We sell parts for 1:8 and 1:10 model cars, boats and small robots online. Most steering servos that come back are wet inside, loose at the horn or burnt out, so we need a better digital metal-gear servo of the standard size.

1. Volume: 100,000 a year, sold without a horn.
2. At 6 V: 2.55 N m (26 kg cm) at stall, 0.85 N m in normal work, 400 degrees a second unloaded. Travel is 60 degrees each way.
3. The steering rod pulls 20 mm from the shaft. A crash or jam up to full stall must do no lasting damage, and a servo that stays jammed must protect itself.
4. It hangs through a 20.5 x 42 mm opening in a 2 mm plate, on four screws at 10 x 48.5 mm, in the usual rubber grommets (neck 4.6 mm across, 2.7 mm long). The shaft stands on the centre line, 14.25 mm from the nearer screws.
5. Room: 62 mm long, 31 mm below the plate's top face and 19 mm above it.
6. It takes existing horns: 25-tooth spline, 5.9 mm across, sockets 3.5 mm deep, M3 screw.
7. Supply of 4.8 to 6 V and a standard pulse come from the receiver through a three-way plug at 2.54 mm pitch. The lead reaches at least 230 mm.
8. It works in mud and rain, survives 30 minutes under 1 m of water, and steers steadily inside a closed car body at 40 °C.
9. Free play at the shaft when new: 0.7 degrees at most.
10. Mass: 70 g at most, with lead.
11. It ships in a padded mailer and must survive a 1 m drop in it.
12. Our returns desk must be able to open and close it with a screwdriver.
13. The maker is a small-drives firm with machining, gear cutting, presswork, plastics and rubber moulding, die casting, powder metal, heat treatment, plating and electronics assembly, in house or at regular suppliers.

## Design

**1. Torque and speed leave one ratio**

The plate opening limits the body to about 20 mm wide. A 17 mm motor can leaves 1.4 mm of wall on each side of its seat. A brushed iron-core motor, 17 x 21 mm, gives about 12.9 mN m at 4.3 A behind its lead and bridge, and 17,300 rpm while it turns the idle train.

- At 260:1 the speed is 17,300 / 260 x 6 = 400 degrees a second. At an estimated 77% efficiency the torque is 12.9 x 260 x 0.77 = 2.58 N m, less the drag of the shaft seal.
- 280:1 would give only 371 degrees a second.
- 240:1 would give only 2.4 N m.

There is no reserve either way, so the grease matters. The 77% assumes a friction of 0.1.

**2. Four steps, because the body is narrow**

Three equal steps would be 6.4:1 each. An 11-tooth output pinion of module 0.5 would then need a 70-tooth wheel, 35 mm across, in a 17.6 mm room. Four steps fit. Torques are at stall.

| Mesh | Teeth | Module | Torque on the wheel |
|---|---|---|---|
| Motor to gear 1 | 9:50 | 0.3 | 0.07 N m |
| Gear 1 to gear 2 | 11:49 | 0.3 | 0.28 N m |
| Gear 2 to gear 3 | 10:35 | 0.4 | 0.91 N m |
| Gear 3 to output | 11:33 | 0.5 | 2.55 N m |

The motor stands upright at the far end, so all axes are parallel and every mesh is spur. A lying motor would need a crown gear, whose play depends on its end position.

Gears 1 and 3 share one axis, 11 mm from the output. Gear 2 has its own axis, 9 mm further on and almost above the motor. Its wheel is therefore a bell over a small tower that bridges the motor pinion and carries the gear's lower bush.

**3. Tooth loads choose the metals**

- The last mesh carries 2.55 / 0.00825 = 309 N at stall. Over 3.4 mm of common face its flanks see about 2,200 MPa, and about 1,280 MPa in normal work. The output gear is stainless 420 at 52 HRC; its pinion is case-hardened 16MnCr5. Stall is at the limit of the output flanks.
- Wheels 2 and 3 and all three compound pinions are also 16MnCr5.
- Wheel 1 carries under 10 N per tooth, so it is aluminium 7075, and the motor pinion is brass.
- Each compound pinion is pressed into its wheel by its own shortened teeth, which carry the torque by shape.

**4. Free play is shared out from the output back**

Backlash counts most at the last mesh, so that one is tightest: 0.025 mm, then 0.04, 0.04 and 0.06 mm. At the output this is 0.17 + 0.11 + 0.03 + 0.01 = 0.32 degrees. Journal play adds an estimated 0.17.

The potentiometer sits under the output gear and is turned directly by it. A geared one to the side would add a mesh's play to the feedback.

**5. The rod's side pull**

At stall the rod pulls with 2.55 / 0.020 = 128 N. Two 6 x 10 x 2.5 mm ball bearings, 8 mm apart, carry the output. The lower one lies in a recess under the gear. It can't sit lower, because gear 1 passes there, so placed wholly beneath the gear's teeth it would raise them by 0.7 mm.

With tooth load and pull in the worst directions, each bearing sees about 300 N if the rod is level with the middle of the spline, against a static rating of about 220. Each millimetre higher adds 128 / 8 = 16 N. In normal work it sees about 100 N. Bearings with a higher rating are larger and would need a taller cover; the small ones keep the servo low, but full stall doesn't allow them. This stays open until the bearings are changed, as set out under Check.

**6. A case in three layers**

- An all-plastic case would hold the motor's heat in. Aluminium covers would weigh twice as much as nylon ones (2.7 against 1.36 g/cm³).
- The middle is therefore aluminium 6063, and the covers, with the ears, are PA6-GF30.
- The motor hangs in a milled seat with 0.1 mm of air a side. The middle is an extrusion: a die casting with 1 degree of draft would widen that gap by 0.24 mm over the 13.8 mm seat, unless it were machined too.
- A moulded deck between case and top cover carries motor, potentiometer, lower bearing and two bushes, so the train is built in the open. Twelve crush ribs register it in both.
- Two M1.6 screws hold the motor to the deck. A 500 g shock in the post pulls 87 N on them.

**7. Every way in for water**

Seven O-rings close the shaft, both case joints and the four screws, each squeezed by about a quarter of its cord. The lead leaves through a nitrile grommet clamped in the lower joint, which grips each core. Silicone to bed it there isn't in the model yet and has to be added to the assembly before the water test.

**8. Electronics and wires**

- The board lies beside the motor, trapped between ledges of the case and posts of the bottom cover. It carries a controller, an H-bridge and a shunt.
- The controller cuts the drive after 10 s of jam: 26 W x 10 s warms the 18 g motor by about 32 K on average, its winding by more.
- A lug on the output gear meets posts in the cover at 90 degrees each way, before the potentiometer's 220-degree track ends.
- The inner wires are 30 to 35 mm long and fold, so they are soldered with the bottom cover beside the case.

**Making**

- Top cover, bottom cover, deck, coupler: injection moulded. Both covers and the deck draw without side cores.
- Middle case: extruded, sawn, milled at both ends, anodised.
- Output gear: metal injection moulded, tapped, hardened, ground at its bearing seats.
- Wheel 1: stamped, broached, hobbed. Wheels 2 and 3: turned, broached, hobbed, case-hardened.
- Pinions: turned and hobbed; the three steel ones are hardened, and the journals of pinion 2 ground.
- Centre pin: cut on a header, hardened, ground. Bushes: turned and knurled. Grommet: compression moulded. Board: 1 mm FR4, placed, soldered and coated.
- Bought: motor, potentiometer, bearings, rings, screws, lead with plug.

**Assembly and repair**

1. Press each compound pinion into its wheel, the centre pin into pinion 3 and the brass pinion onto the motor. Press two bushes into the deck and clip the potentiometer under it.
2. Slide gear 1 in from the side, under the tower's hood. Fit the motor from below and drive its screws.
3. Press the deck into the case. Fit gear 2, then the output gear with its coupler and lower bearing, its lug at mid-travel, while a post through the open bay backs the potentiometer.
4. Fit gear 3 with its pin through gear 1. Grease the train.
5. Fit the upper ring and the top cover with its bushes, shaft ring and bearing.
6. Thread the lead through the grommet, solder it and the motor's wires to the board and lay it in the bottom cover with the lower ring. Solder the remaining joints, fold the wires and close.
7. Drive four 1.8 x 32 mm screws with their rings from below. They also open the servo for repair.

**Check**

- Stall torque 2.55 N m and speed 400 degrees a second: to be tested. The calculation just reaches both, without reserve.
- Steady work at 0.85 N m and 40 °C: to be tested.
- Travel: met, 60 degrees each way with 30 more to the stops.
- No damage at full stall: missed. Both bearings can exceed their static rating, the output flanks are at their limit, and there is no slip clutch. Before release both bearings need a static rating above their load with the rod on top of the horn, and the output gear must be harder without its teeth or spline turning brittle. Two things have to be worked out for this. The first is the gear round a larger lower bearing: one of 6 x 13 x 3.5 mm would leave 0.9 mm of steel under the tooth roots instead of 2.4, and 0.2 mm of the cored web; the same size above would lift cover and spline by 1 mm. The second is the gear's steel and hardening: the 16MnCr5 of the pinions would rust at the spline, outside the seal. Neither change is in the model yet: it still has the small bearings and the cover made for them.
- Protection when jammed: to be tested. Most of the heat starts in the winding, so its own rise in 10 s has to be worked out first, and the cut-off made shorter if the enamel can't bear it.
- Plate: met. The ears are 2.7 mm thick, with 4.6 mm slots at 10 x 48.5 mm, and the shaft stands 14.25 mm from the nearer pair. The body is 20 x 40.5 mm. The grommet stands out 4.2 mm and is tilted in first, which needs √(40.5² + 8.35²) = 41.4 mm of the 42.
- Room: met with the present bearings, 56 mm long, 27.6 below the ears' underside and 16.9 above it, which leaves 2.1 for the flange of the rubber grommets. A taller cover for larger bearings would take from those 2.1, so the height must then be checked again.
- Horns: met. The spline has 25 teeth, 5.9 mm across, and an M3 thread; it stands 4 mm above the cover, for sockets 3.5 mm deep.
- Plug: met, three-way at 2.54 mm. Supply and pulse: to be tested on the board. Lead: met, 260 mm.
- Water: to be tested, above all at the lead.
- Free play: 0.49 degrees at nominal sizes; to be tested. It depends on moulded bush seats lying within about 0.035 mm of their place.
- Mass: met, 57 g plus about 4 g of lead.
- Drop: to be tested.
- Opening and closing with a screwdriver: to be tested. Four screws release both covers, but the top one also sits on crush ribs, and the screws cut their threads in plastic.
- Volume and maker: not shown. Cycle times and mould cavities for 100,000 a year have to be worked out, and a supplier found for the extruded section, which is outside the maker's listed trades.

design.py (build123d, millimetres) builds the pieces and their assembly, and ends with product, the parts list, where each made piece names the folder of its shop programs. Its other words: bodies: what moves as one, the first standing still; joins: how the copies of a body hold; joints: a tree, each at 0 in the pose drawn; couples: gears, screws, belts and cables; cables: drawn only; order: each copy with the way it comes from, and how far; show: about six seconds of the product at work; stands: false if it is held, hung or bolted down; mounted: what a wall, door or bench holds; yearly: how many are made in a year; spec: the ratings, loads, sizes and flows of such a product; drives: what moves each axis; tools: tool points with their payload. Part 1 of 2:

FILE: design.py
"""Sealed standard-size digital servo, 26 kg cm: four spur meshes, two ball bearings, seven sealing rings."""

from collections import namedtuple
from math import acos, cos, degrees, hypot, pi, radians, sin, tan

from build123d import *


# ---- Case. The cable end faces -y; heights are from the base.
WIDTH, LENGTH, CORNER_R = 20, 40.5, 0.8
CASE_Z, JOINT_Z = 5.7, 27.6  # lower and upper joint
CASE_H = JOINT_Z - CASE_Z
WALL = 1.2
ROOM_W, ROOM_L, ROOM_R = WIDTH - 2 * WALL, LENGTH - 2 * WALL, 1.1
SPIGOT_PLAY = 0.1  # a side, of the bottom cover in the case
SPIGOT_W, SPIGOT_L = ROOM_W - 2 * SPIGOT_PLAY, ROOM_L - 2 * SPIGOT_PLAY
LIP_WALL, LEAD_IN, EDGE_BREAK, INSIDE_R = 0.8, 0.3, 0.2, 0.3
DRAFT, TAPER = 1, 0.1  # of moulded walls in degrees; of moulded posts and holes on the radius
SCREW_PITCH = (14.5, 35)
SCREWS = [(sx * SCREW_PITCH[0] / 2, sy * SCREW_PITCH[1] / 2) for sy in (-1, 1) for sx in (-1, 1)]
MOUNT_H = 32

# ---- Gear train, 260:1. The pinions are shifted out as far as their wheels are shifted in
# Backlash comes off each tooth. At the output it is 0.32 degrees, and the play of the journals adds 0.17.
Teeth = namedtuple("Teeth", "module count shift backlash topped", defaults=[0])
TOPPED = 0.15  # modules off the pinions' tips, which leaves lands of half a module; the contact ratios are 1.35
MOTOR_PINION, WHEEL_1 = Teeth(0.3, 9, 0.4, 0.02, TOPPED), Teeth(0.3, 50, -0.4, 0.04)  # module 0.3, the finest hob
PINION_1, WHEEL_2 = Teeth(0.3, 11, 0.45, 0.015, TOPPED), Teeth(0.3, 49, -0.45, 0.025)
PINION_2, WHEEL_3 = Teeth(0.4, 10, 0.4, 0.015, TOPPED), Teeth(0.4, 35, -0.4, 0.025)
PINION_3, OUTPUT_WHEEL = Teeth(0.5, 11, 0.45, 0.015, TOPPED), Teeth(0.5, 33, -0.45, 0.01)
PRESSURE_ANGLE = 20


def pitch_r(teeth):
    return teeth.module * teeth.count / 2


def tip_r(teeth):
    return pitch_r(teeth) + teeth.module * (1 + teeth.shift - teeth.topped)


def root_r(teeth):
    return pitch_r(teeth) + teeth.module * (teeth.shift - 1.25)


OUTPUT_Y = -10
CENTRE_Y = OUTPUT_Y + pitch_r(OUTPUT_WHEEL) + pitch_r(PINION_3)
OUTER_Y = CENTRE_Y + pitch_r(WHEEL_3) + pitch_r(PINION_2)
MOTOR_Y = CENTRE_Y + pitch_r(WHEEL_1) + pitch_r(MOTOR_PINION)

# ---- Gears 2 and 3 turn on ground journals in four reamed, knurled brass bushes
# Pinion 2 is cut on its shaft: the shop finishes no bore small enough to leave it a rim on a pin
BORE_D, JOURNAL_PLAY, JOURNAL_L, PIN_CHAMFER = 2, 0.01, 2.4, 0.2  # all bores are 2 H7
JOURNAL_D = BORE_D - JOURNAL_PLAY
PIN_PRESS = 0.015  # the centre pin is fast in the stub of pinion 3, clear of its working teeth
GEAR_1_PLAY = 0.03  # gear 1 idles on that pin; its bore is reamed before hardening, not honed after it
BUSH_D, BUSH_L, FLANGE_D, FLANGE_H, BUSH_PRESS = 3.5, 2.2, 5.2, 0.3, 0.03  # as turned; the crests of the knurl rise 0.05 more and bite
BUSH_BOSS_D = 5.6

# ---- Compound gears. Each pinion's teeth are turned down to a stub that is pressed into its wheel
GEAR_GAP, TIP_GAP, END_PLAY = 0.4, 0.25, 0.2  # between faces, round tips, along each axis
STUB_PRESS, BORE_CHAMFER = 0.02, 0.1  # on the stub's tips; its flanks fit line to line and carry the torque; its shoulder and a bush's flange shut the wheel in
ROOT_RELIEF = 0.1  # modules: the teeth of the wheel's hole stay clear of the stub's root fillets
WHEEL_1_H, PINION_1_L, STUB_1_D = 1, 3.3, 3.6
WHEEL_2_H, PINION_2_L, STUB_2_D, STUB_2_L = 1.5, 4.2, 4.2, 1.7  # the stub stands out of the bell's roof and runs on the bush
BELL_D, BELL_BORE, BELL_H, BELL_ROOF = 9, 6.5, 5.3, 1.5
WHEEL_3_H, PINION_3_L, STUB_3_D = 1.9, 5.7, 6
MOTOR_PINION_L, MOTOR_PINION_BORE = 2.5, 1.2

# ---- Levels in the gearbox, from the floor of the deck
DECK_SINK = 0.8  # that floor below the upper joint
DECK_Z = JOINT_Z - DECK_SINK
GEAR_1_Z = FLANGE_H
GEAR_2_Z = GEAR_1_Z + WHEEL_1_H + GEAR_GAP
GEAR_3_Z = GEAR_1_Z + PINION_1_L
PINION_2_Z = GEAR_2_Z + BELL_H - STUB_2_L
TOWER_H = PINION_2_Z - FLANGE_H
GEARS_TOP = GEAR_3_Z + PINION_3_L
UPPER_BUSHES = [(y, top + END_PLAY + FLANGE_H) for y, top in ((CENTRE_Y, GEARS_TOP), (OUTER_Y, PINION_2_Z + PINION_2_L))]  # the outer one clears wheel 3
CENTRE_PIN_Z = GEAR_1_Z - JOURNAL_L
CENTRE_PIN_L = UPPER_BUSHES[0][1] + BUSH_L - END_PLAY - CENTRE_PIN_Z  # the blind seats of its bushes shut it in
MOTOR_PINION_Z = GEAR_1_Z + WHEEL_1_H + END_PLAY - MOTOR_PINION_L
OUTPUT_Z, UPPER_BEARING_Z = GEAR_2_Z, GEARS_TOP + GEAR_GAP

# ---- Open ball bearing MR106
BEARING_BORE, BEARING_D, BEARING_H = 6, 10, 2.5
INNER_RING_D, OUTER_RING_BORE, RELIEF_D, RELIEF_H = 7.2, 8.8, 8.8, 0.2
GEAR_SEAT_D, COVER_SEAT_D = BEARING_D - 0.01, BEARING_D - 0.04  # press fits: N7 in the output gear, tighter in the moulding

# ---- Output gear, from its lower face
SPLINE_TEETH, SPLINE_D, SPLINE_ROOT_D, SPLINE_LAND = 25, 5.9, 5.2, 0.2  # 25T standard servo spline
SPLINE_L, SPLINE_CHAMFER, SPLINE_DRAFT, SPLINE_TIP_Z = 4.4, 0.55, 0.25, 44.5
OUTPUT_H = SPLINE_TIP_Z - DECK_Z - OUTPUT_Z
HUB_D, HUB_H, OUTPUT_WHEEL_H, NECK_D = 13.6, 1.8, 3.5, 7
WEB_D, WEB_DEPTH = 12, 1.4  # the wheel is cored from above
WHEEL_TOP, NECK_TOP = HUB_H + OUTPUT_WHEEL_H, UPPER_BEARING_Z - END_PLAY - OUTPUT_Z
HORN_THREAD, HORN_THREAD_L, HORN_DRILL, HORN_DRILL_L, HORN_SINK_D = 3, 5.5, 2.5, 7, 3.5  # M3 horn screw
SOCKET_D, SOCKET_AF, SOCKET_L = 5.4, 3.8, 3.2  # two flats in line with the stop lug key the feedback zero
SOCKET_Z = BEARING_H + RELIEF_H
STOP_W, STOP_H, STOP_R, STOP_BEVEL = 2.4, 2.3, 8.3, 0.9  # stop lug
COUPLER_L, SOCKET_PRESS, FLATS_PRESS = 3, 0.08, 0.04  # tight on both sides, so that the feedback has no play
COUPLER_PLAY, GRIP_PITCH, GRIP_Z = 0.15, 1.5, 0.8  # the socket closes the coupler's hole: it is clear all round, and four crush ribs grip the flats

# ---- Top cover, from the upper joint. The motor end repeats the cable end
SIDE_DRAFT, EDGE_R = 2, 0.35
SLOPE_H, SLOPE_L, SHOULDER_H = 8.4, 4.1, 11.3
PAD_H, PAD_W, PAD_DRAFT, PAD_END_Y, PAD_CORNER_R = 12.4, 16.6, 8, 15.8, 1.5
PAD_FOOT_R = 0.2
BOSS_H, BOSS_D, BOSS_TOP_D, BOSS_CROWN_R, SHAFT_HOLE = 12.9, 12.6, 9.6, 3, 6.2
LABEL_W, LABEL_L, LABEL_Y, LABEL_R, LABEL_DEPTH = 13.2, 13.4, 7.2, 1, 0.2
DIMPLE_D, DIMPLE_DEPTH, DIMPLE_Y = 2.2, 0.2, 6.2
EAR_H, EAR_SPAN, EAR_R, EAR_EDGE_R = 2.7, 56, 1.3, 0.2
SLOT_PITCH, SLOT_D, SLOT_THROAT, THROAT_R = (10, 48.5), 4.6, 2.6, 0.3  # standard servo mounting, for rubber grommets
RIB_W, RIB_H, RIB_L, RIB_R = 1.2, 1.5, 3.3, 0.3
ROOM_DRAFT, SCREW_BOSS_R, PILOT_D, PILOT_DEPTH = 0.5, 1.7, 1.5, 6.3
STOP_POST_X, STOP_POST_L, STOP_CORE_X, STOP_CORE_D, SHAFT_RELIEF = 5.2, 4, 7.7, 1.5, 0.1

# ---- Gear deck, from its floor
DECK_T, DECK_DEPTH, RIM_H, RIM_WALL = 1.2, 3, 1.4, 0.8  # the rim reaches RIM_H less RIM_GAP into the top cover
DECK_RECESS = DECK_SINK + DECK_DEPTH
DECK_PLAY, DECK_SCREW_HOLE = 0.05, 1.9  # its rim is closed all round, as the inner wall of the upper ring's groove
DECK_W, DECK_L = ROOM_W - 2 * DECK_PLAY, ROOM_L - 2 * DECK_PLAY
CRUSH, CRUSH_RIB_R = 0.04, 0.5  # a side: crush ribs hold the deck in case and top cover, and the potentiometer in the deck
CORNER_RIB_X, CORNER_RIB_Y = 5.6, 15.8
RIM_GAP, PIP_D, PIP_TIP_D, PIP_INSET = 0.15, 0.7, 0.3, 1  # the joint closes first; the cover's bosses crush a pip at each corner
DECK_RIB_W, DECK_RIB_H, SEAT_WALL = 1, 1.3, 1
BEAM_W, LONG_RIB_PITCH = 5, 7  # the boss of the lower bearing stands on a beam across the deck, and on two long ribs that pass the hooks
NOSE_PLAY, POT_PLAY, LATCH_PLAY = 0.025, 0.1, 0.15  # a side
TOWER_D, TOWER_DRAFT, HOOD_BORE, HOOD_H = 6, 2, 3.9, 2
HOOK_W, HOOK_T, HOOK_BARB, HOOK_NOSE, HOOK_WINDOW = 4, 0.9, 0.45, 1.2, 1.1
KEY_W, KEY_DEPTH, KEY_RIB_PITCH, POT_SHAFT_HOLE = 9, 5.5, 7.4, 3.3
MOTOR_BOSS_D, MOTOR_SCREW_HOLE, MOTOR_SINK_DEPTH = 4.8, 1.8, 0.6

# ---- Motor and potentiometer, from their front faces
MOTOR_D, MOTOR_L, MOTOR_EDGE_R, MOTOR_CAP_L, NOSE_D, NOSE_H = 17, 21, 0.6, 2, 6, 1.4
MOTOR_SHAFT_D, MOTOR_SHAFT_L, REAR_BOSS_D, REAR_H = 1.25, 4.5, 5, 1.2  # the whole shaft has the size of its knurled end
TAG_X, TAG_Y, TAG_W, TAG_T = 4.6, -3.5, 1.6, 0.3
FACE_HOLES, FACE_HOLE_DEPTH = [(-5, 0), (5, 0)], 2.5  # two M1.6 at 10
MOTOR_SCREW_D, MOTOR_SCREW_L, MOTOR_SCREW_LEAD, MOTOR_HEAD_H = 1.6, 4, 0.35, 1.3  # ISO 7045
MOTOR_SCREWS = [(x, MOTOR_Y + y) for x, y in FACE_HOLES]
MOTOR_REAR_Z = DECK_Z - DECK_DEPTH - MOTOR_L
POT_W, POT_H, POT_R, COLLAR_D, COLLAR_H = 11, 5, 1, 5, 1.4
POT_SHAFT_D, POT_SHAFT_L, POT_FLATS, POT_FLAT_L = 3, 10, 1.8, 3
LUG_PITCH, LUG_OUT, LUG_W, LUG_L, LUG_Z = 2.5, 1.9, 1, 2.5, -3.5
RUNNING_PLAY = 0.02  # a side, between the parts of a bought unit

# ---- Middle case: an extruded section with a motor seat and screw channels
SEAT_D, SEAT_STOCK, PORT_D, PORT_MOUTH, SECTION_R = 17.2, 0.2, 2.1, 1.4, 0.4

# ---- Bottom cover
FLOOR, LIP_H, BASE_EDGE_R, CORNER_BOSS_R, SCREW_HOLE = 1.3, 1, 0.3, 2.6, 2
SINK_D, SINK_DEPTH, MOTOR_ROOM_D, MOTOR_END_GAP = 3.4, 1.6, 17.4, 0.3
POST_D, POST_X, POST_Y, BOARD_PLAY = 1.9, 7.2, 1.2, 0.2
POSTS = [(-POST_X, POST_Y), (POST_X, POST_Y)]
PEG_D, PEG_HOLE = 1, 1.1  # a peg on each post locates the board

# ---- Screws and sealing rings
SCREW_D, SCREW_L, SCREW_THREAD_L, SCREW_LEAD, HEAD_D, HEAD_H = 1.8, 32, 8, 0.7, 3.2, 1.2
HEAD_R, CROSS_SPAN, CROSS_FOOT, CROSS_DEPTH, CROSS_W = 0.6, 1.9, 0.6, 1, 0.45
CORD, REBATE_W, REBATE_DEPTH = 0.7, 0.8, 0.52
SHAFT_GLAND_D, SHAFT_GLAND_H = 7.05, 0.8
SCREW_CORD, SCREW_GLAND_D, SCREW_GLAND_H = 0.5, 2.55, 0.65

# ---- Lead and grommet
CORE_D, LEAD_Z = 1.5, 4.3
BOOT_W, BOOT_H, BOOT_L, BOOT_R, BOOT_DRAFT = 7, 4.1, 4.2, 0.9, 4
MOUTH_W, MOUTH_H, MOUTH_DEPTH = 4.8, 1.7, 0.8
NOTCH_W, NOTCH_R, GROMMET_SQUEEZE, GROMMET_FLANGE = 5.9, 0.6, 0.1, 1
PASSAGE_D, PASSAGE_WAIST = 1.4, 0.5  # the grommet grips each core and reaches into the grooves between them
NOTCH_H = 2 * (CASE_Z - LEAD_Z)
END_WALL = WALL + SPIGOT_PLAY + LIP_WALL
PLUG_W, PLUG_T, PLUG_L, PLUG_PITCH = 7.9, 2.7, 14, 2.54  # three-way JR servo plug
PLUG_BEVEL, SOCKET_HOLE, SOCKET_DEPTH, ENTRY_HOLE, ENTRY_DEPTH = 0.6, 0.9, 6, 1.7, 3
LATCH_WINDOW, LATCH_Y = (1.3, 3, 0.5), -8.4
# The inner wires are 30 to 35 long and lie in loops: they are soldered with the bottom cover and its board 15 clear of the case
MOTOR_WIRE_D, MOTOR_BEND_R, MOTOR_LOOP_STAGGER = 1.1, 3.6, 1.6
POT_WIRE_D, POT_BEND_R, POT_LOOP_X, POT_LOOP_Y = 0.8, 2.4, -4.5, (4.4, 0.6)

# ---- Board
BOARD_Z, BOARD_T, BOARD_GAP, BOARD_END_Y, BOARD_NOTCH_D = 9, 1, 0.2, 2.6, 2.6
LEAD_PADS = [(k * 2.3, -11.3) for k in (-1, 0, 1)]  # ground, supply, pulse
MOTOR_PADS = [(k * TAG_X, -0.7) for k in (-1, 1)]
POT_PADS = [(POT_W / 2 + LUG_OUT - TAG_T / 2, OUTPUT_Y + k * LUG_PITCH) for k in (-1, 0, 1)]
BOARD_RECESS = BOARD_Z + BOARD_T - CASE_Z

ON_BASE = (Align.CENTER, Align.CENTER, Align.MIN)
HANGING = (Align.CENTER, Align.CENTER, Align.MAX)


def polar(radius, angle):
    return radius * cos(angle), radius * sin(angle), 0


def gear_outline(teeth, gap_first=False, relief=0.0):
    """Involute teeth with rounded roots. A tooth points along +x, or a gap; relief raises the roots by so many modules."""
    alpha, pitch = radians(PRESSURE_ANGLE), 2 * pi / teeth.count
    base = pitch_r(teeth) * cos(alpha)
    thickness = teeth.module * (pi / 2 + 2 * teeth.shift * tan(alpha)) - teeth.backlash

    def half_angle(radius):
        roll = acos(min(base / radius, 1))
        return thickness / (2 * pitch_r(teeth)) + tan(alpha) - alpha - tan(roll) + roll

    root = root_r(teeth) + relief * teeth.module
    foot = root + 0.2 * teeth.module
    flank = [foot + (tip_r(teeth) - foot) * k / 4 for k in range(5)]
    edges = []
    for k in range(teeth.count):
        middle = (k + 0.5 * gap_first) * pitch
        points = [polar(r, middle - half_angle(r)) for r in flank] + [polar(tip_r(teeth), middle)]
        points += [polar(r, middle + half_angle(r)) for r in flank[::-1]]
        points += [polar(root, middle + pitch / 2), polar(foot, middle + pitch - half_angle(foot))]
        edges += [Edge.make_three_point_arc(*points[i:i + 3]) for i in range(0, len(points) - 2, 2)]
    return Face(Wire(edges))


def stub_hole(pinion, stub_d):
    """The toothed hole that grips a pinion's stub."""
    with BuildSketch() as hole:
        add(gear_outline(pinion, relief=ROOT_RELIEF))
        Circle((stub_d - STUB_PRESS) / 2, mode=Mode.INTERSECT)
    return hole.sketch


def spline_corners():
    """The serration of the output shaft: flat tips and V grooves."""
    pitch, land = 2 * pi / SPLINE_TEETH, SPLINE_LAND / SPLINE_D
    tooth = [(SPLINE_D / 2, -land), (SPLINE_D / 2, land), (SPLINE_ROOT_D / 2, (pitch - land) / 2), (SPLINE_ROOT_D / 2, (pitch + land) / 2)]
    return [polar(radius, k * pitch + angle)[:2] for k in range(SPLINE_TEETH) for radius, angle in tooth]


def turned(corners):
    """A half section of (radius, height) corners, to be revolved about z."""
    with BuildSketch(Plane.XZ) as section:
        Polygon(*corners, align=None)
    return section.sketch


def corner_pads(radius, places=SCREWS):
    """Screw bosses that run out into the corners of the case."""
    with BuildSketch() as pads:
        for x, y in places:
            with Locations((x + (WIDTH / 4 - radius) * (1 if x > 0 else -1), y + (WIDTH / 4 - radius) * (1 if y > 0 else -1))):
                RectangleRounded(WIDTH / 2, WIDTH / 2, radius)
    return pads.sketch


def is_sharp(edge, faces):
    first, second = (face.normal_at(edge.center()) for face in faces if edge in face.edges())
    return first.dot(second) < 0.99


def cover_side(inset):
    """The top cover from the side, with its two end slopes, drawn in by inset."""
    end, fall = LENGTH / 2, (SHOULDER_H - SLOPE_H) / SLOPE_L
    sink = inset * hypot(1, fall)
    half = [(end, 0), (end - SLOPE_H * tan(radians(DRAFT)), SLOPE_H - sink), (end - SLOPE_L, SHOULDER_H - sink)]
    with BuildSketch(Plane.YZ) as side:
        Polygon(*half, *[(-y, z) for y, z in half[::-1]], align=None)
    return side.sketch


# ---------------------------------------------------------------- case

def top_cover_skin():
    with BuildPart() as skin:
        with BuildSketch():
            Rectangle(WIDTH, EAR_SPAN)
        extrude(amount=SHOULDER_H, taper=SIDE_DRAFT)
        extrude(cover_side(0), WIDTH, both=True, mode=Mode.INTERSECT)
        fillet(skin.edges() - skin.edges().group_by(Axis.Z)[0], EDGE_R)

        with BuildPart() as ears:
            with BuildSketch():
                RectangleRounded(WIDTH, EAR_SPAN, EAR_R)
            extrude(amount=EAR_H, taper=SIDE_DRAFT)
            with BuildSketch():
                with GridLocations(*SLOT_PITCH, 2, 2):
                    Circle(SLOT_D / 2)
                with GridLocations(SLOT_PITCH[0], EAR_SPAN, 2, 2):
                    Rectangle(SLOT_THROAT, SLOT_D)
            extrude(amount=EAR_H, mode=Mode.SUBTRACT)
            fillet([edge for edge in ears.edges() if 0.1 < edge.center().Z < EAR_H - 0.1 and abs(edge.center().Y) > SLOT_PITCH[1] / 2
                    and is_sharp(edge, ears.faces())], THROAT_R)
            fillet(ears.edges().group_by(Axis.Z)[-1], EAR_EDGE_R)
        # a rib on each ear; it starts within the end wall and runs on into the ear
        with BuildPart() as ribs:
            wall_y = LENGTH / 2 - (EAR_H + RIB_H) * tan(radians(DRAFT))
            back, toe = wall_y - RIB_L / 4, wall_y + 3 * RIB_L / 2
            with BuildSketch(Plane.YZ):
                Polygon((back, 0), (toe, 0), (toe, EAR_H - RIB_H / 2), (back, EAR_H + 5 * RIB_H / 4), align=None)
                mirror(about=Plane.YZ)
            extrude(amount=RIB_W / 2, both=True)
            fillet(ribs.edges().group_by(SortBy.LENGTH)[-1], RIB_R)

        # raised pad: its round end runs down into the slope
        with BuildPart() as pad:
            spread = (SHOULDER_H - SLOPE_H) * tan(radians(PAD_DRAFT))
            with BuildSketch(Plane.XY.offset(SLOPE_H)) as outline:
                with Locations((0, OUTPUT_Y)):
                    Circle(PAD_W / 2 + spread)
                    Rectangle(PAD_W + 2 * spread, PAD_END_Y - OUTPUT_Y + spread, align=(Align.CENTER, Align.MIN))
                fillet(outline.vertices().group_by(Axis.Y)[-1], PAD_CORNER_R + spread)
            extrude(amount=PAD_H - SLOPE_H, taper=PAD_DRAFT)
            fillet(pad.edges().group_by(Axis.Z)[-1], EDGE_R)
        fillet([edge for edge in skin.edges() if SLOPE_H < edge.center().Z < SHOULDER_H + PAD_FOOT_R and is_sharp(edge, skin.faces())], PAD_FOOT_R)
        with Locations((0, OUTPUT_Y, PAD_H)):
            Cone(BOSS_D / 2, BOSS_TOP_D / 2, BOSS_H - PAD_H, align=ON_BASE)
        fillet(skin.edges().group_by(Axis.Z)[-1], BOSS_CROWN_R)
        with BuildSketch(Plane.XY.offset(PAD_H)):
            with Locations((0, LABEL_Y)):
                RectangleRounded(LABEL_W, LABEL_L, LABEL_R)
        extrude(amount=-LABEL_DEPTH, taper=PAD_DRAFT, mode=Mode.SUBTRACT)
        with Locations((0, DIMPLE_Y, PAD_H - LABEL_DEPTH)):
            Cone(DIMPLE_D / 2 - DIMPLE_DEPTH, DIMPLE_D / 2, DIMPLE_DEPTH, align=HANGING, mode=Mode.SUBTRACT)
    return skin.part


def top_cover_room():
    """The gear chamber with what hangs into it: screw bosses, bearing seat, bush bosses and stop posts"""
    ceiling = PAD_H - LABEL_DEPTH - WALL
    seat_z, bushes = UPPER_BEARING_Z - DECK_SINK, [(0, y, z - DECK_SINK) for y, z in UPPER_BUSHES]
    rib_z = bushes[0][2] + FLANGE_H + EDGE_BREAK
    with BuildPart() as room:
        with BuildSketch():
            RectangleRounded(ROOM_W, ROOM_L, ROOM_R)
        extrude(amount=SHOULDER_H, taper=ROOM_DRAFT)
        extrude(cover_side(WALL), WIDTH, both=True, mode=Mode.INTERSECT)
        fillet([edge for edge in room.edges() if edge.center().Z > SLOPE_H / 2 and is_sharp(edge, room.faces())], INSIDE_R)
        with BuildSketch(Plane.XY.offset(SLOPE_H)):
            with Locations((0, OUTPUT_Y)):
                RectangleRounded(PAD_W - 2 * WALL, PAD_END_Y - OUTPUT_Y - WALL, ROOM_R, align=(Align.CENTER, Align.MIN))
        extrude(amount=ceiling - SLOPE_H, taper=DRAFT)
        fillet(room.edges().group_by(Axis.Z)[-1], INSIDE_R)
        with BuildSketch(Plane.XY.offset(RIM_H)):
            add(corner_pads(SCREW_BOSS_R))
        extrude(amount=PAD_H, taper=-ROOM_DRAFT, mode=Mode.SUBTRACT)
        seat_r, boss_r, flare = BEARING_D / 2 + WALL, BUSH_BOSS_D / 2, PAD_H * tan(radians(DRAFT))
        with Locations((0, OUTPUT_Y, seat_z)):
            Cone(seat_r, seat_r + flare, PAD_H, align=ON_BASE, mode=Mode.SUBTRACT)
        with Locations(*bushes):
            Cone(boss_r, boss_r + flare, PAD_H, align=ON_BASE, mode=Mode.SUBTRACT)
        with BuildSketch(Plane.XY.offset(rib_z)):
            with Locations((0, OUTPUT_Y)):
                Rectangle(DECK_RIB_W, OUTER_Y - OUTPUT_Y, align=(Align.CENTER, Align.MIN))
            with Locations((0, CENTRE_Y), (0, OUTER_Y)):
                Rectangle(WIDTH, DECK_RIB_W)
        extrude(amount=PAD_H - rib_z, mode=Mode.SUBTRACT)
        # the stop lug meets these cored posts 90 degrees either side of neutral
        post_z = OUTPUT_Z + WHEEL_TOP + GEAR_GAP - DECK_SINK
        with BuildSketch(Plane.XY.offset(post_z)):
            with Locations((STOP_POST_X, OUTPUT_Y + STOP_W / 2)):
                Rectangle(WIDTH / 2, STOP_POST_L, align=Align.MIN)
            mirror(about=Plane.YZ)
        extrude(amount=PAD_H / 2, taper=-ROOM_DRAFT, mode=Mode.SUBTRACT)
        with Locations((0, OUTPUT_Y + (STOP_W + STOP_POST_L) / 2, post_z)), GridLocations(2 * STOP_CORE_X, 0, 2, 1):
            Cone(STOP_CORE_D / 2, (STOP_CORE_D - TAPER) / 2, SHOULDER_H - WALL - post_z, align=ON_BASE)
    return room.part


def make_top_cover():
    seat_r, seat_z = COVER_SEAT_D / 2, UPPER_BEARING_Z - DECK_SINK
    seat_top = seat_z + BEARING_H
    gland_z = seat_top + SHAFT_RELIEF
    with BuildPart() as cover:
        add(top_cover_skin())
        add(top_cover_room(), mode=Mode.SUBTRACT)
        # seat of the upper bearing, relief over its inner ring, gland of the shaft ring, shaft hole
        with BuildPart(Location((0, OUTPUT_Y)), mode=Mode.PRIVATE) as bore:
            revolve(turned([(0, seat_z), (seat_r + LEAD_IN, seat_z), (seat_r, seat_z + LEAD_IN), (seat_r, seat_top),
                            (RELIEF_D / 2, seat_top), (RELIEF_D / 2, gland_z), (SHAFT_GLAND_D / 2, gland_z),
                            (SHAFT_GLAND_D / 2, gland_z + SHAFT_GLAND_H), (SHAFT_HOLE / 2, gland_z + SHAFT_GLAND_H),
                            (SHAFT_HOLE / 2, BOSS_H), (0, BOSS_H)]), Axis.Z)
        with Locations((0, OUTPUT_Y)):
            add(bore.part, mode=Mode.SUBTRACT)
        with Locations(*[(0, y, z - DECK_SINK) for y, z in UPPER_BUSHES]):
            Cylinder(BUSH_D / 2, BUSH_L, align=ON_BASE, mode=Mode.SUBTRACT)
            Cone(BUSH_D / 2 + EDGE_BREAK, BUSH_D / 2, EDGE_BREAK, align=ON_BASE, mode=Mode.SUBTRACT)
        with Locations(*[(x, y, RIM_H) for x, y in SCREWS]):
            Cone(PILOT_D / 2 + TAPER / 4, PILOT_D / 2 - TAPER / 4, PILOT_DEPTH, align=ON_BASE, mode=Mode.SUBTRACT)
            Cone(SCREW_HOLE / 2, PILOT_D / 2, LEAD_IN, align=ON_BASE, mode=Mode.SUBTRACT)
    return cover.part


def case_section(seat_d):
    """The extruded section: a bay for the electronics, a curved web, the motor seat and the screw channels"""
    with BuildSketch() as bay:
        with Locations((0, -ROOM_L / 2)):
            Rectangle(ROOM_W, ROOM_L / 2 + MOTOR_Y, align=(Align.CENTER, Align.MIN))
        with Locations((0, MOTOR_Y)):
            Circle(SEAT_D / 2 + WALL, mode=Mode.SUBTRACT)
        add(corner_pads(PORT_D / 2 + WALL, SCREWS[:2]), mode=Mode.SUBTRACT)
        for (x, y), mouth_angle in zip(SCREWS[:2], (45, 135)):
            with Locations(Location((x, y), mouth_angle)):
                Circle(PORT_D / 2)
                Rectangle(2 * PORT_D, PORT_MOUTH, align=(Align.MIN, Align.CENTER))
    with BuildSketch() as seat:
        with Locations((0, MOTOR_Y)):
            Circle(seat_d / 2)
        with Locations((0, SCREW_PITCH[1] / 2)):
            SlotCenterToCenter(SCREW_PITCH[0], PORT_D)
    with BuildPart() as profile:
        with BuildSketch():
            RectangleRounded(WIDTH, LENGTH, CORNER_R)
            add([bay.sketch, seat.sketch], mode=Mode.SUBTRACT)
        extrude(amount=1)
        fillet([edge for edge in profile.edges().filter_by(Axis.Z) if is_sharp(edge, profile.faces())], SECTION_R)
    return profile.faces().sort_by(Axis.Z)[0]


def make_middle_case():
    with BuildPart() as case:
        extrude(case_section(SEAT_D - 2 * SEAT_STOCK), CASE_H, dir=(0, 0, 1))
        with Locations((0, MOTOR_Y)):
            Cylinder(SEAT_D / 2, CASE_H, align=ON_BASE, mode=Mode.SUBTRACT)
        # at each end a recess, for the board and for the deck, and a rebate for the sealing ring
        for end, depth, way in ((0, BOARD_RECESS, 1), (CASE_H, DECK_RECESS, -1)):
            with BuildSketch(Plane.XY.offset(end)):
                RectangleRounded(ROOM_W, ROOM_L, ROOM_R)
            extrude(amount=way * depth, mode=Mode.SUBTRACT)
            with BuildSketch(Plane.XY.offset(end)):
                RectangleRounded(ROOM_W + 2 * REBATE_W, ROOM_L + 2 * REBATE_W, ROOM_R + REBATE_W)
            extrude(amount=way * REBATE_DEPTH, mode=Mode.SUBTRACT)
    return case.part


def notch_section(squeeze=0.0):
    """The notch in the bottom cover, and with squeeze the grommet's neck that fills it; about the lead's centre."""
    with BuildSketch() as section:
        Rectangle(NOTCH_W + 2 * squeeze, NOTCH_H + 2 * squeeze)
        fillet(section.vertices().group_by(Axis.Y)[0], NOTCH_R)
    return section.sketch


def bottom_cover_skin():
    with BuildPart() as skin:
        with BuildSketch(Plane.XY.offset(CASE_Z)):
            RectangleRounded(WIDTH, LENGTH, CORNER_R)
        extrude(amount=-CASE_Z, taper=DRAFT)
        fillet(skin.edges().group_by(Axis.Z)[0], BASE_EDGE_R)
    return skin.part


def make_bottom_cover():
    lip_top = CASE_Z + LIP_H
    inner_w, inner_l = SPIGOT_W - 2 * LIP_WALL, SPIGOT_L - 2 * LIP_WALL
    with BuildPart() as cover:
        add(bottom_cover_skin())
        with BuildSketch(Plane.XY.offset(CASE_Z)):
            RectangleRounded(SPIGOT_W, SPIGOT_L, ROOM_R)
        extrude(amount=LIP_H)
        chamfer(cover.edges().group_by(Axis.Z)[-1], LEAD_IN)
        with BuildPart(mode=Mode.SUBTRACT) as tray:
            with BuildSketch(Plane.XY.offset(lip_top)):
                Rectangle(inner_w, inner_l)
                add(corner_pads(CORNER_BOSS_R), mode=Mode.SUBTRACT)
            extrude(amount=FLOOR - lip_top, taper=ROOM_DRAFT)
            fillet([edge for edge in tray.edges() - tray.edges().group_by(Axis.Z)[-1] if is_sharp(edge, tray.faces())], INSIDE_R)
        # a step just clear of the motor's rear; the lip stops short of the motor
        with Locations((0, MOTOR_Y, MOTOR_REAR_Z - MOTOR_END_GAP)):
            Cone(MOTOR_ROOM_D / 2 - TAPER / 2, MOTOR_ROOM_D / 2, lip_top - MOTOR_REAR_Z + MOTOR_END_GAP, align=ON_BASE, mode=Mode.SUBTRACT)
        with BuildSketch(Plane.XY.offset(CASE_Z)):
            with Locations((0, MOTOR_Y)):
                Rectangle(WIDTH, MOTOR_D / 2)
                Rectangle(MOTOR_D / 2, WIDTH, align=(Align.CENTER, Align.MIN))
        extrude(amount=LIP_H, mode=Mode.SUBTRACT)
        # two collars and two posts trap the board under the ledges of the case, with play, so that the joint closes first
        with BuildSketch(Plane.XY.offset(lip_top)):
            with Locations(*SCREWS[:2]):
                Circle(CORNER_BOSS_R - LEAD_IN)
            Rectangle(2 * SCREWS[1][0], SCREW_PITCH[1], mode=Mode.INTERSECT)
        extrude(amount=BOARD_Z - BOARD_PLAY - lip_top)
        with Locations(*[(x, y, FLOOR) for x, y in POSTS]):
            Cone(POST_D / 2 + TAPER, POST_D / 2, BOARD_Z - BOARD_PLAY - FLOOR, align=ON_BASE)
            Cylinder(PEG_D / 2, BOARD_Z + BOARD_T - FLOOR, align=ON_BASE)
        chamfer(cover.edges().group_by(Axis.Z)[-1], EDGE_BREAK)
        with BuildSketch(Plane.XZ.offset(LENGTH / 2)):
            with Locations((0, LEAD_Z)):
                add(notch_section())
            with Locations((0, CASE_Z)):
                Rectangle(NOTCH_W, LIP_H, align=(Align.CENTER, Align.MIN))
        extrude(amount=-END_WALL - LEAD_IN, mode=Mode.SUBTRACT)
        with Locations(*SCREWS):
            Cylinder(SINK_D / 2, SINK_DEPTH, align=ON_BASE, mode=Mode.SUBTRACT)
            Cylinder(SCREW_GLAND_D / 2, SINK_DEPTH + SCREW_GLAND_H, align=ON_BASE, mode=Mode.SUBTRACT)
            Cone((SCREW_HOLE - TAPER) / 2, (SCREW_HOLE + TAPER) / 2, BOARD_Z, align=ON_BASE, mode=Mode.SUBTRACT)
    return cover.part


def tower(height):
    """The outside of the tower over the motor pinion, up to height."""
    with BuildPart() as cone:
        with Locations((0, OUTER_Y)):
            Cone(TOWER_D / 2, TOWER_D / 2 - height * tan(radians(TOWER_DRAFT)), height, align=ON_BASE)
            Cylinder(TOWER_D / 2, DECK_DEPTH, align=HANGING)
    return cone.part


def hook_windows():
    """The room above each barb, open to the top of the deck."""
    depth = DECK_DEPTH + POT_H + LATCH_PLAY
    with BuildPart() as windows:
        for side in (-1, 1):
            with BuildSketch():
                with Locations((0, OUTPUT_Y + side * (POT_W / 2 + POT_PLAY - HOOK_WINDOW / 2))):
                    Rectangle(HOOK_W + 4 * TAPER, HOOK_WINDOW + 2 * TAPER)
            extrude(amount=-depth, taper=degrees(TAPER / depth))
    return windows.part


def crush_rib(low, high):
    """A round rib along z with a lead-in at each end; all but its crest lies within a wall."""
    with BuildPart() as rib:
        with Locations((0, 0, low)):
            Cylinder(CRUSH_RIB_R, high - low, align=ON_BASE)
        chamfer(rib.edges().filter_by(GeomType.CIRCLE), LEAD_IN)
    return rib.part


def make_gear_deck():
    pot_face, rim_top = POT_W / 2 + POT_PLAY, DECK_SINK + RIM_H - RIM_GAP
    rib_inset = CRUSH_RIB_R - CRUSH
    gear_1_way = 2 * (tip_r(WHEEL_1) + TIP_GAP)  # gear 1 slides in from +x, through a notch in the rim above the joint
    outer_rib, key_rib = crush_rib(-DECK_DEPTH, rim_top), crush_rib(-KEY_DEPTH, 0)
    with BuildPart() as deck:
        with BuildSketch(Plane.XY.offset(-DECK_DEPTH)):
            RectangleRounded(DECK_W, DECK_L, ROOM_R - DECK_PLAY)
        extrude(amount=DECK_DEPTH + rim_top)
        chamfer(deck.edges().group_by(Axis.Z)[0] + deck.edges().group_by(Axis.Z)[-1], EDGE_BREAK)
        # crush ribs, backed by the corner bosses and the cross ribs, run from the case up into the top cover
        with Locations(*[(side * (ROOM_W / 2 - rib_inset), y) for side in (-1, 1) for y in (-CORNER_RIB_Y, OUTPUT_Y, MOTOR_Y, CORNER_RIB_Y)]):
            add(outer_rib)
        with GridLocations(2 * CORNER_RIB_X, ROOM_L - 2 * rib_inset, 2, 2):
            add(outer_rib)
        with BuildSketch() as well:
            Rectangle(DECK_W - 2 * RIM_WALL, DECK_L - 2 * RIM_WALL)
            add(corner_pads(SCREW_HOLE / 2 + SEAT_WALL), mode=Mode.SUBTRACT)
        extrude(amount=rim_top, mode=Mode.SUBTRACT)
        with Locations((0, CENTRE_Y, DECK_SINK)):
            Box(WIDTH, gear_1_way, RIM_H, align=(Align.MIN, Align.CENTER, Align.MIN), mode=Mode.SUBTRACT)
        with Locations((0, 0, rim_top)), GridLocations(*(pitch - 2 * PIP_INSET for pitch in SCREW_PITCH), 2, 2):
            Cone(PIP_D / 2, PIP_TIP_D / 2, RIM_GAP + CRUSH, align=ON_BASE)
        # underneath: rings for the potentiometer's collar and the motor's nose, bosses for the lower bush and the motor's screws, and ribs
        with BuildPart(mode=Mode.SUBTRACT) as pockets:
            with BuildSketch(Plane.XY.offset(-DECK_DEPTH)):
                add(well.sketch)
                for y, d in ((OUTPUT_Y, COLLAR_D + 2 * SEAT_WALL), (CENTRE_Y, BUSH_BOSS_D), (MOTOR_Y, NOSE_D + 2 * SEAT_WALL)):
                    with Locations((0, y)):
                        Circle(d / 2, mode=Mode.SUBTRACT)
                        Rectangle(WIDTH, DECK_RIB_W, mode=Mode.SUBTRACT)
                with Locations(*MOTOR_SCREWS):
                    Circle(MOTOR_BOSS_D / 2, mode=Mode.SUBTRACT)
                with Locations((0, CENTRE_Y)):
                    Rectangle(DECK_RIB_W, LENGTH / 2, align=(Align.CENTER, Align.MIN), mode=Mode.SUBTRACT)
                    # the long ribs run from the boss of the lower bush, along the collar's ring, to the rim at the cable end
                    Rectangle(LONG_RIB_PITCH, 2 * DECK_RIB_W, align=(Align.CENTER, Align.MAX), mode=Mode.SUBTRACT)
                    with GridLocations(LONG_RIB_PITCH, 0, 2, 1):
                        Rectangle(DECK_RIB_W, LENGTH, align=(Align.CENTER, Align.MAX), mode=Mode.SUBTRACT)
            extrude(amount=DECK_DEPTH - DECK_T)
            fillet([edge for edge in pockets.edges() - pockets.edges().group_by(Axis.Z)[0] if is_sharp(edge, pockets.faces())], INSIDE_R)
        # two hooks hold the potentiometer up, and four crush ribs on two key walls keep it from turning
        catch = -DECK_DEPTH - POT_H - LATCH_PLAY
        tip = catch - HOOK_NOSE
        for side in (-1, 1):
            with BuildSketch(Plane.YZ):
                hook = [(pot_face, -DECK_T), (pot_face, catch), (pot_face - HOOK_BARB, catch), (pot_face - HOOK_BARB, catch - EDGE_BREAK),
                        (pot_face + EDGE_BREAK, tip), (pot_face + HOOK_T, tip), (pot_face + HOOK_T + EDGE_BREAK, -DECK_T)]
                Polygon(*[(OUTPUT_Y + side * y, z) for y, z in hook[::side]], align=None)
            with BuildPart(mode=Mode.PRIVATE) as blade:
                with BuildSketch(Plane.XY.offset(-DECK_T)):
                    Rectangle(HOOK_W, LENGTH)
                extrude(amount=tip, taper=ROOM_DRAFT)
            add(extrude(amount=HOOK_W, both=True, mode=Mode.PRIVATE) & blade.part)
        add(hook_windows(), mode=Mode.SUBTRACT)
        with BuildSketch(Plane.XY.offset(-DECK_T)):
            with Locations((0, OUTPUT_Y)), GridLocations(2 * pot_face + SEAT_WALL, 0, 2, 1):
                Rectangle(SEAT_WALL, KEY_W)
        extrude(amount=DECK_T - KEY_DEPTH, taper=ROOM_DRAFT)
        with Locations((0, OUTPUT_Y)), GridLocations(POT_W + 2 * rib_inset, KEY_RIB_PITCH, 2, 2):
            add(key_rib)
        # on top: the beam and the boss of the lower bearing, its shoulder cut back for gear 1
        with BuildSketch():
            with Locations((0, OUTPUT_Y)):
                Rectangle(DECK_W - 2 * RIM_WALL, BEAM_W)
        extrude(amount=DECK_RIB_H)
        with BuildSketch():
            with Locations((0, OUTPUT_Y)):
                Circle(NECK_D / 2)
            with Locations((0, CENTRE_Y)):
                Rectangle(WIDTH, gear_1_way, mode=Mode.SUBTRACT)
        extrude(amount=OUTPUT_Z)
        with Locations((0, OUTPUT_Y, OUTPUT_Z)):
            Cylinder(BEARING_BORE / 2, BEARING_H - RELIEF_H, align=ON_BASE)
        chamfer(deck.edges().group_by(Axis.Z)[-1], LEAD_IN)
        # the tower bridges the motor pinion like a hood, is open toward gear 1, and carries the lower bush of gear 2
        add(tower(TOWER_H))
        with BuildPart(mode=Mode.SUBTRACT):
            add(tower(HOOD_H))
            with Locations((0, CENTRE_Y)):
                Box(WIDTH, gear_1_way, LENGTH, mode=Mode.INTERSECT)
            with Locations((0, MOTOR_Y, -DECK_DEPTH)):
                Cone(HOOD_BORE / 2 + TAPER, HOOD_BORE / 2, DECK_DEPTH + HOOD_H, align=ON_BASE)
        for y, radius, h in ((OUTPUT_Y, COLLAR_D / 2 + POT_PLAY, COLLAR_H), (MOTOR_Y, NOSE_D / 2 + NOSE_PLAY, NOSE_H)):
            with Locations((0, y, -DECK_DEPTH)):
                Cylinder(radius, h + LATCH_PLAY, align=ON_BASE, mode=Mode.SUBTRACT)
                Cone(radius + EDGE_BREAK, radius, EDGE_BREAK, align=ON_BASE, mode=Mode.SUBTRACT)
        with Locations((0, OUTPUT_Y, -DECK_DEPTH)):
            Cone(POT_SHAFT_HOLE / 2 + TAPER, POT_SHAFT_HOLE / 2, DECK_DEPTH + OUTPUT_Z + BEARING_H, align=ON_BASE, mode=Mode.SUBTRACT)
        with Locations((0, CENTRE_Y, 0), (0, OUTER_Y, TOWER_H)):
            Cylinder(BUSH_D / 2, BUSH_L, align=HANGING, mode=Mode.SUBTRACT)
            Cone(BUSH_D / 2, BUSH_D / 2 + EDGE_BREAK, EDGE_BREAK, align=HANGING, mode=Mode.SUBTRACT)
        # the screws pass open notches below the floor, and closed eyes from there up, which hold the upper ring out in its corners
        with BuildSketch():
            add(corner_pads(DECK_SCREW_HOLE / 2))
        extrude(amount=-DECK_DEPTH, mode=Mode.SUBTRACT)
        with Locations(*SCREWS):
            Cylinder(DECK_SCREW_HOLE / 2, rim_top, align=ON_BASE, mode=Mode.SUBTRACT)
        with Locations(*MOTOR_SCREWS):
            Cylinder(MOTOR_SCREW_HOLE / 2, DECK_DEPTH, align=HANGING, mode=Mode.SUBTRACT)
            Cylinder(SINK_D / 2, MOTOR_SINK_DEPTH, align=HANGING, mode=Mode.SUBTRACT)
    return deck.part


def lead_passage(length):
    """Three cores side by side, along y."""
    with BuildPart() as passage:
        with BuildSketch(Plane.XZ):
            with GridLocations(CORE_D, 0, 3, 1):
                Circle(PASSAGE_D / 2)
            Rectangle(2 * CORE_D, PASSAGE_WAIST)
        extrude(amount=length, both=True)
    return passage.part


def lead_mouth(length):
    """The oblong mouth in the grommet's tip, from its floor outward."""
    with BuildPart() as mouth:
        with BuildSketch(Plane.XZ.offset(BOOT_L - MOUTH_DEPTH)):
            RectangleRounded(MOUTH_W, MOUTH_H, INSIDE_R)
        extrude(amount=length)
    return mouth.part


def make_grommet():
    """Its origin is where the lead passes the end face of the case."""
    with BuildPart() as grommet:
        with BuildSketch(Plane.XZ):
            RectangleRounded(BOOT_W, BOOT_H, BOOT_R)
        extrude(amount=BOOT_L, taper=BOOT_DRAFT)
        fillet(grommet.edges().group_by(Axis.Y)[0], EDGE_R)
        with BuildSketch(Plane.XZ):
            add(notch_section(GROMMET_SQUEEZE))
        extrude(amount=-END_WALL)
        with BuildSketch(Plane.XZ.offset(-END_WALL)):
            RectangleRounded(BOOT_W, BOOT_H, BOOT_R)
        extrude(amount=-GROMMET_FLANGE)
        add([lead_passage(2 * BOOT_L), lead_mouth(MOUTH_DEPTH)], mode=Mode.SUBTRACT)
    return grommet.part


# ---------------------------------------------------------------- gear train

def two_flats(diameter, across):
    """A round section with two flats that lie along x."""
    with BuildSketch() as section:
        Circle(diameter / 2)
        Rectangle(diameter, across, mode=Mode.INTERSECT)
    return section.sketch


def output_blank(stock):
    """The output gear as moulded, with stock a side on its two bearing seats. The stop lug lies toward -x, gear 3 toward +x."""
    spline_z, tip = OUTPUT_H - SPLINE_L, SPLINE_D / 2 - SPLINE_CHAMFER
    journal, seat = BEARING_BORE / 2 + stock, GEAR_SEAT_D / 2 - stock
    with BuildPart() as gear:
        with BuildSketch(Plane.XY.offset(spline_z - EDGE_BREAK)):  # the teeth run down into the journal's chamfer, so that they leave the mould
            Polygon(*spline_corners(), align=None)
        extrude(amount=SPLINE_L + EDGE_BREAK, taper=SPLINE_DRAFT)
        revolve(turned([(tip, OUTPUT_H), (tip + 1, OUTPUT_H - 1), (tip + 1, OUTPUT_H)]), Axis.Z, mode=Mode.SUBTRACT)
        revolve(turned([(0, 0), (HUB_D / 2, 0), (HUB_D / 2, HUB_H), (NECK_D / 2 + TAPER, HUB_H), (NECK_D / 2, NECK_TOP), (journal, NECK_TOP),
                        (journal - stock / 4, spline_z - EDGE_BREAK), (journal - stock / 4 - EDGE_BREAK, spline_z), (0, spline_z)]), Axis.Z)
        with BuildSketch(Plane.XY.offset(HUB_H)):
            add(gear_outline(OUTPUT_WHEEL, gap_first=True))
        extrude(amount=OUTPUT_WHEEL_H)
        with BuildSketch(Plane.XY.offset(WHEEL_TOP)):
            Circle(WEB_D / 2)
            Circle(NECK_D / 2 + LEAD_IN, mode=Mode.SUBTRACT)
            Rectangle(WEB_D, STOP_W + 2 * LEAD_IN, align=(Align.MAX, Align.CENTER), mode=Mode.SUBTRACT)
        extrude(amount=-WEB_DEPTH, taper=DRAFT, mode=Mode.SUBTRACT)
        revolve(turned([(0, 0), (BEARING_D / 2 + EDGE_BREAK, 0), (seat, EDGE_BREAK + stock), (seat, BEARING_H), (RELIEF_D / 2, BEARING_H),
                        (RELIEF_D / 2, SOCKET_Z), (0, SOCKET_Z)]), Axis.Z, mode=Mode.SUBTRACT)
        with BuildSketch(Plane.XY.offset(SOCKET_Z)):
            add(two_flats(SOCKET_D, SOCKET_AF))
        extrude(amount=SOCKET_L, mode=Mode.SUBTRACT)
        with Locations((0, 0, OUTPUT_H)):
            CounterSinkHole(HORN_DRILL / 2, HORN_SINK_D / 2, HORN_DRILL_L, 90)
        with BuildSketch(Plane.XZ) as lug:
            with Locations((-STOP_R, WHEEL_TOP)):
                Rectangle(STOP_R - BEARING_BORE / 2, STOP_H, align=Align.MIN)
            chamfer(lug.vertices().group_by(Axis.Y)[-1].sort_by(Axis.X)[0], STOP_BEVEL)
        extrude(amount=STOP_W / 2, both=True)
    return gear.part


def make_output_gear():
    with BuildPart() as gear:
        add(output_blank(0))
        with Locations((0, 0, OUTPUT_H)):
            Hole(HORN_THREAD / 2, HORN_THREAD_L)
    return gear.part


def pinion_blank(teeth, length, stub_d, stub_l):
    """Half section of a pinion's outside, from the end of its stub."""
    return [(stub_d / 2 - EDGE_BREAK, 0), (stub_d / 2, EDGE_BREAK), (stub_d / 2, stub_l), (tip_r(teeth), stub_l),
            (tip_r(teeth), length - EDGE_BREAK), (tip_r(teeth) - EDGE_BREAK, length)]


def pinion(teeth, length, stub_d, stub_l, bored=True):
    with BuildPart() as gear:
        extrude(gear_outline(teeth), length)
        blank = [(r + 0.1 * (r >= tip_r(teeth)), z) for r, z in pinion_blank(teeth, length, stub_d, stub_l)]
        revolve(turned([(0, 0), *blank, (0, length)]), Axis.Z, mode=Mode.INTERSECT)
        if bored:
            with Locations((0, 0, length), Location((0, 0, 0), (180, 0, 0))):
                CounterSinkHole(BORE_D / 2, BORE_D / 2 + BORE_CHAMFER, length, 90)
    return gear.part


def make_pinion_1():
    return pinion(PINION_1, PINION_1_L, STUB_1_D, WHEEL_1_H)

def make_pinion_2():
    with BuildPart() as gear:
        with Locations((0, 0, -JOURNAL_L)):
            Cylinder(JOURNAL_D / 2, PINION_2_L + 2 * JOURNAL_L, align=ON_BASE)
        chamfer(gear.edges().filter_by(GeomType.CIRCLE), PIN_CHAMFER)
        add(pinion(PINION_2, PINION_2_L, STUB_2_D, STUB_2_L, bored=False))
    return gear.part


def make_pinion_3():
    return pinion(PINION_3, PINION_3_L, STUB_3_D, WHEEL_3_H)


def make_motor_pinion():
    with BuildPart() as gear:
        extrude(gear_outline(MOTOR_PINION), MOTOR_PINION_L)
        Hole(MOTOR_PINION_BORE / 2)
    return gear.part


def make_wheel_1():
    with BuildPart() as wheel:
        extrude(gear_outline(WHEEL_1, gap_first=True), WHEEL_1_H)
        extrude(stub_hole(PINION_1, STUB_1_D), WHEEL_1_H, mode=Mode.SUBTRACT)
    return wheel.part


def make_wheel_2():
    """A bell that covers the tower of the deck."""
    with BuildPart() as wheel:
        extrude(gear_outline(WHEEL_2, gap_first=True), WHEEL_2_H)
        Cylinder(BELL_D / 2, BELL_H, align=ON_BASE)
        chamfer(wheel.edges().group_by(Axis.Z)[-1], LEAD_IN)
        Cylinder(BELL_BORE / 2, BELL_H - BELL_ROOF, align=ON_BASE, mode=Mode.SUBTRACT)
        extrude(stub_hole(PINION_2, STUB_2_D), BELL_H, mode=Mode.SUBTRACT)
    return wheel.part


def make_wheel_3():
    with BuildPart() as wheel:
        extrude(gear_outline(WHEEL_3), WHEEL_3_H)
        extrude(stub_hole(PINION_3, STUB_3_D), WHEEL_3_H, mode=Mode.SUBTRACT)
    return wheel.part


def centre_pin_lands():
    """(diameter, from, to): lower journal, the land of gear 1, the pilot and the seat of pinion 3, upper journal."""
    levels = [GEAR_1_Z - END_PLAY, GEAR_3_Z, GEARS_TOP - WHEEL_3_H, GEARS_TOP - BORE_CHAMFER]
    steps = [0, *[level - CENTRE_PIN_Z for level in levels], CENTRE_PIN_L]
    return list(zip((JOURNAL_D, BORE_D - GEAR_1_PLAY, JOURNAL_D, BORE_D + PIN_PRESS, JOURNAL_D), steps, steps[1:]))


def make_centre_pin():
    with BuildPart() as rod:
        revolve(turned([(0, 0), *[(d / 2, z) for d, *ends in centre_pin_lands() for z in ends], (0, CENTRE_PIN_L)]), Axis.Z)
        rims = rod.edges().filter_by(GeomType.CIRCLE).group_by(Axis.Z)
        chamfer(rims[0] + rims[-1], PIN_CHAMFER)
    return rod.part


def bush_outside():
    """Half section from the nose to the flange; the flange's underside is at 0."""
    r = (BUSH_D + BUSH_PRESS) / 2
    return [(r - EDGE_BREAK, -BUSH_L), (r, EDGE_BREAK - BUSH_L), (r, 0), (FLANGE_D / 2, 0), (FLANGE_D / 2, FLANGE_H)]


def make_bush():
    with BuildPart() as bush:
        revolve(turned([(BORE_D / 2, -BUSH_L), *bush_outside(), (BORE_D / 2 + EDGE_BREAK, FLANGE_H), (BORE_D / 2, FLANGE_H - EDGE_BREAK)]), Axis.Z)
    return bush.part


def make_coupler():
    """Its flats lie parallel inside and out, so it gives the same zero either way round."""
    rib = crush_rib(GRIP_Z, COUPLER_L + LEAD_IN)
    with BuildPart() as coupler:
        extrude(two_flats(SOCKET_D + SOCKET_PRESS, SOCKET_AF + SOCKET_PRESS), COUPLER_L)
        chamfer(coupler.edges().group_by(Axis.Z)[-1], LEAD_IN)
        with BuildPart(mode=Mode.SUBTRACT):
            extrude(two_flats(POT_SHAFT_D + 2 * COUPLER_PLAY, POT_FLATS + 2 * COUPLER_PLAY), COUPLER_L)
            with GridLocations(GRIP_PITCH, POT_FLATS - FLATS_PRESS + 2 * CRUSH_RIB_R, 2, 2):
                add(rib, mode=Mode.SUBTRACT)
        chamfer(coupler.faces().sort_by(Axis.Z)[0].inner_wires()[0].edges(), LEAD_IN)
    return coupler.part


def board_outline():
    with BuildSketch() as outline:
        with Locations((0, BOARD_GAP - ROOM_L / 2)):
            Rectangle(ROOM_W - 2 * BOARD_GAP, ROOM_L / 2 - BOARD_GAP + BOARD_END_Y, align=(Align.CENTER, Align.MIN))
        with Locations((0, MOTOR_Y)):
            Circle(MOTOR_ROOM_D / 2, mode=Mode.SUBTRACT)
        add(corner_pads(BOARD_NOTCH_D / 2, SCREWS[:2]), mode=Mode.SUBTRACT)
    return outline.sketch


def make_board():
    with BuildPart() as board:
        extrude(board_outline(), BOARD_T)
        with Locations(*POSTS):
            Hole(PEG_HOLE / 2)
    return board.part


# ---------------------------------------------------------------- bought parts

def make_motor():
    with BuildPart() as motor:
        Cylinder(MOTOR_D / 2, MOTOR_L, align=HANGING)
        fillet(motor.edges().filter_by(GeomType.CIRCLE), MOTOR_EDGE_R)
        with Locations(*FACE_HOLES):
            Hole(MOTOR_SCREW_D / 2, FACE_HOLE_DEPTH)
        with BuildSketch(Plane.XY.offset(MOTOR_CAP_L - MOTOR_L)):  # the crimp of the end cap
            Circle(MOTOR_D / 2)
            Circle(MOTOR_D / 2 - EDGE_BREAK, mode=Mode.SUBTRACT)
        extrude(amount=LEAD_IN, mode=Mode.SUBTRACT)
        Cylinder(NOSE_D / 2, NOSE_H, align=ON_BASE)
        with Locations((0, 0, -MOTOR_L)):
            Cylinder(REAR_BOSS_D / 2, REAR_H, align=HANGING)
        with Locations((-TAG_X, TAG_Y, -MOTOR_L), (TAG_X, TAG_Y, -MOTOR_L)):
            Box(TAG_W, TAG_T, REAR_H, align=HANGING)
        with Locations((0, 0, -MOTOR_L)):
            Cylinder(MOTOR_SHAFT_D / 2 + RUNNING_PLAY, MOTOR_L + NOSE_H, align=ON_BASE, mode=Mode.SUBTRACT)
    return motor.part


def make_motor_shaft():
    with BuildPart() as shaft:
        with Locations((0, 0, -MOTOR_L)):
            Cylinder(MOTOR_SHAFT_D / 2, MOTOR_L + MOTOR_SHAFT_L, align=ON_BASE)
        chamfer(shaft.edges().group_by(Axis.Z)[-1], BORE_CHAMFER)
    return shaft.part


def make_potentiometer():
    with BuildPart() as pot:
        with BuildSketch():
            RectangleRounded(POT_W, POT_W, POT_R)
        extrude(amount=-POT_H)
        Cylinder(COLLAR_D / 2, COLLAR_H, align=ON_BASE)
        with BuildSketch(Plane.XY.offset(LUG_Z)):
            with Locations((POT_W / 2 + LUG_OUT / 2, 0)), GridLocations(0, LUG_PITCH, 1, 3):
                Rectangle(LUG_OUT, LUG_W)
        extrude(amount=TAG_T)
        with Locations((POT_PADS[1][0], 0, LUG_Z)), GridLocations(0, LUG_PITCH, 1, 3):
            Box(TAG_T, LUG_W, LUG_L, align=HANGING)
        with Locations((0, 0, LUG_Z)):
            Cylinder(POT_SHAFT_D / 2 + RUNNING_PLAY, POT_H + COLLAR_H, align=ON_BASE, mode=Mode.SUBTRACT)
    return pot.part


def make_potentiometer_shaft():
    with BuildPart() as shaft:
        with Locations((0, 0, LUG_Z)):
            Cylinder(POT_SHAFT_D / 2, POT_SHAFT_L - POT_FLAT_L - LUG_Z, align=ON_BASE)
        extrude(two_flats(POT_SHAFT_D, POT_FLATS), POT_SHAFT_L)
        chamfer(shaft.edges().group_by(Axis.Z)[-1], LEAD_IN)
    return shaft.part


def make_inner_ring():
    with BuildPart() as ring:
        Cylinder(INNER_RING_D / 2, BEARING_H, align=ON_BASE)
        Hole(BEARING_BORE / 2)
    return ring.part


def make_outer_ring():
    with BuildPart() as ring:
        Cylinder(BEARING_D / 2, BEARING_H, align=ON_BASE)
        Hole(OUTER_RING_BORE / 2)
        with Locations((0, 0, BEARING_H / 2)):
            Cylinder(OUTER_RING_BORE / 2, BEARING_H - 2 * RELIEF_H)
        Hole(INNER_RING_D / 2 + RUNNING_PLAY)
    return ring.part


def pan_head_screw(diameter, length, head_h):
    """The head bears on z = 0; the shank points to -z."""
    with BuildPart() as screw:
        Cylinder(HEAD_D / 2, head_h, align=ON_BASE)
        fillet(screw.edges().group_by(Axis.Z)[-1], HEAD_R)
        Cylinder(diameter / 2, length, align=HANGING)
        chamfer(screw.edges().group_by(Axis.Z)[0], diameter / 6)
        for plane in (Plane.XZ, Plane.YZ):  # cross recess
            with BuildSketch(plane):
                floor = head_h - CROSS_DEPTH
                Polygon((-CROSS_SPAN / 2, head_h), (-CROSS_FOOT / 2, floor), (CROSS_FOOT / 2, floor), (CROSS_SPAN / 2, head_h), align=None)
            extrude(amount=CROSS_W / 2, both=True, mode=Mode.SUBTRACT)
    return screw.part


def make_case_screw():
    return pan_head_screw(SCREW_D, SCREW_L, HEAD_H)


def make_motor_screw():
    return pan_head_screw(MOTOR_SCREW_D, MOTOR_SCREW_L, MOTOR_HEAD_H)


def make_case_ring():
    """An O-ring, stretched 2% round the deck or round the lip of the bottom cover."""
    grown = CORD - 2 * DECK_PLAY
    with BuildPart() as ring:
        with BuildSketch(mode=Mode.PRIVATE) as course:
            RectangleRounded(ROOM_W + grown, ROOM_L + grown, ROOM_R + grown / 2)
        path = course.wire()
        with BuildSketch(Plane(path @ 0, z_dir=path % 0)):
            Circle(CORD / 2)
        sweep(path=path)
    return ring.part


def make_shaft_ring():
    with BuildPart() as ring:
        Torus((BEARING_BORE + SHAFT_GLAND_D) / 4, CORD / 2)
    return ring.part


def make_screw_ring():
    with BuildPart() as ring:
        Torus((SCREW_D + SCREW_GLAND_D) / 4, SCREW_CORD / 2)
    return ring.part
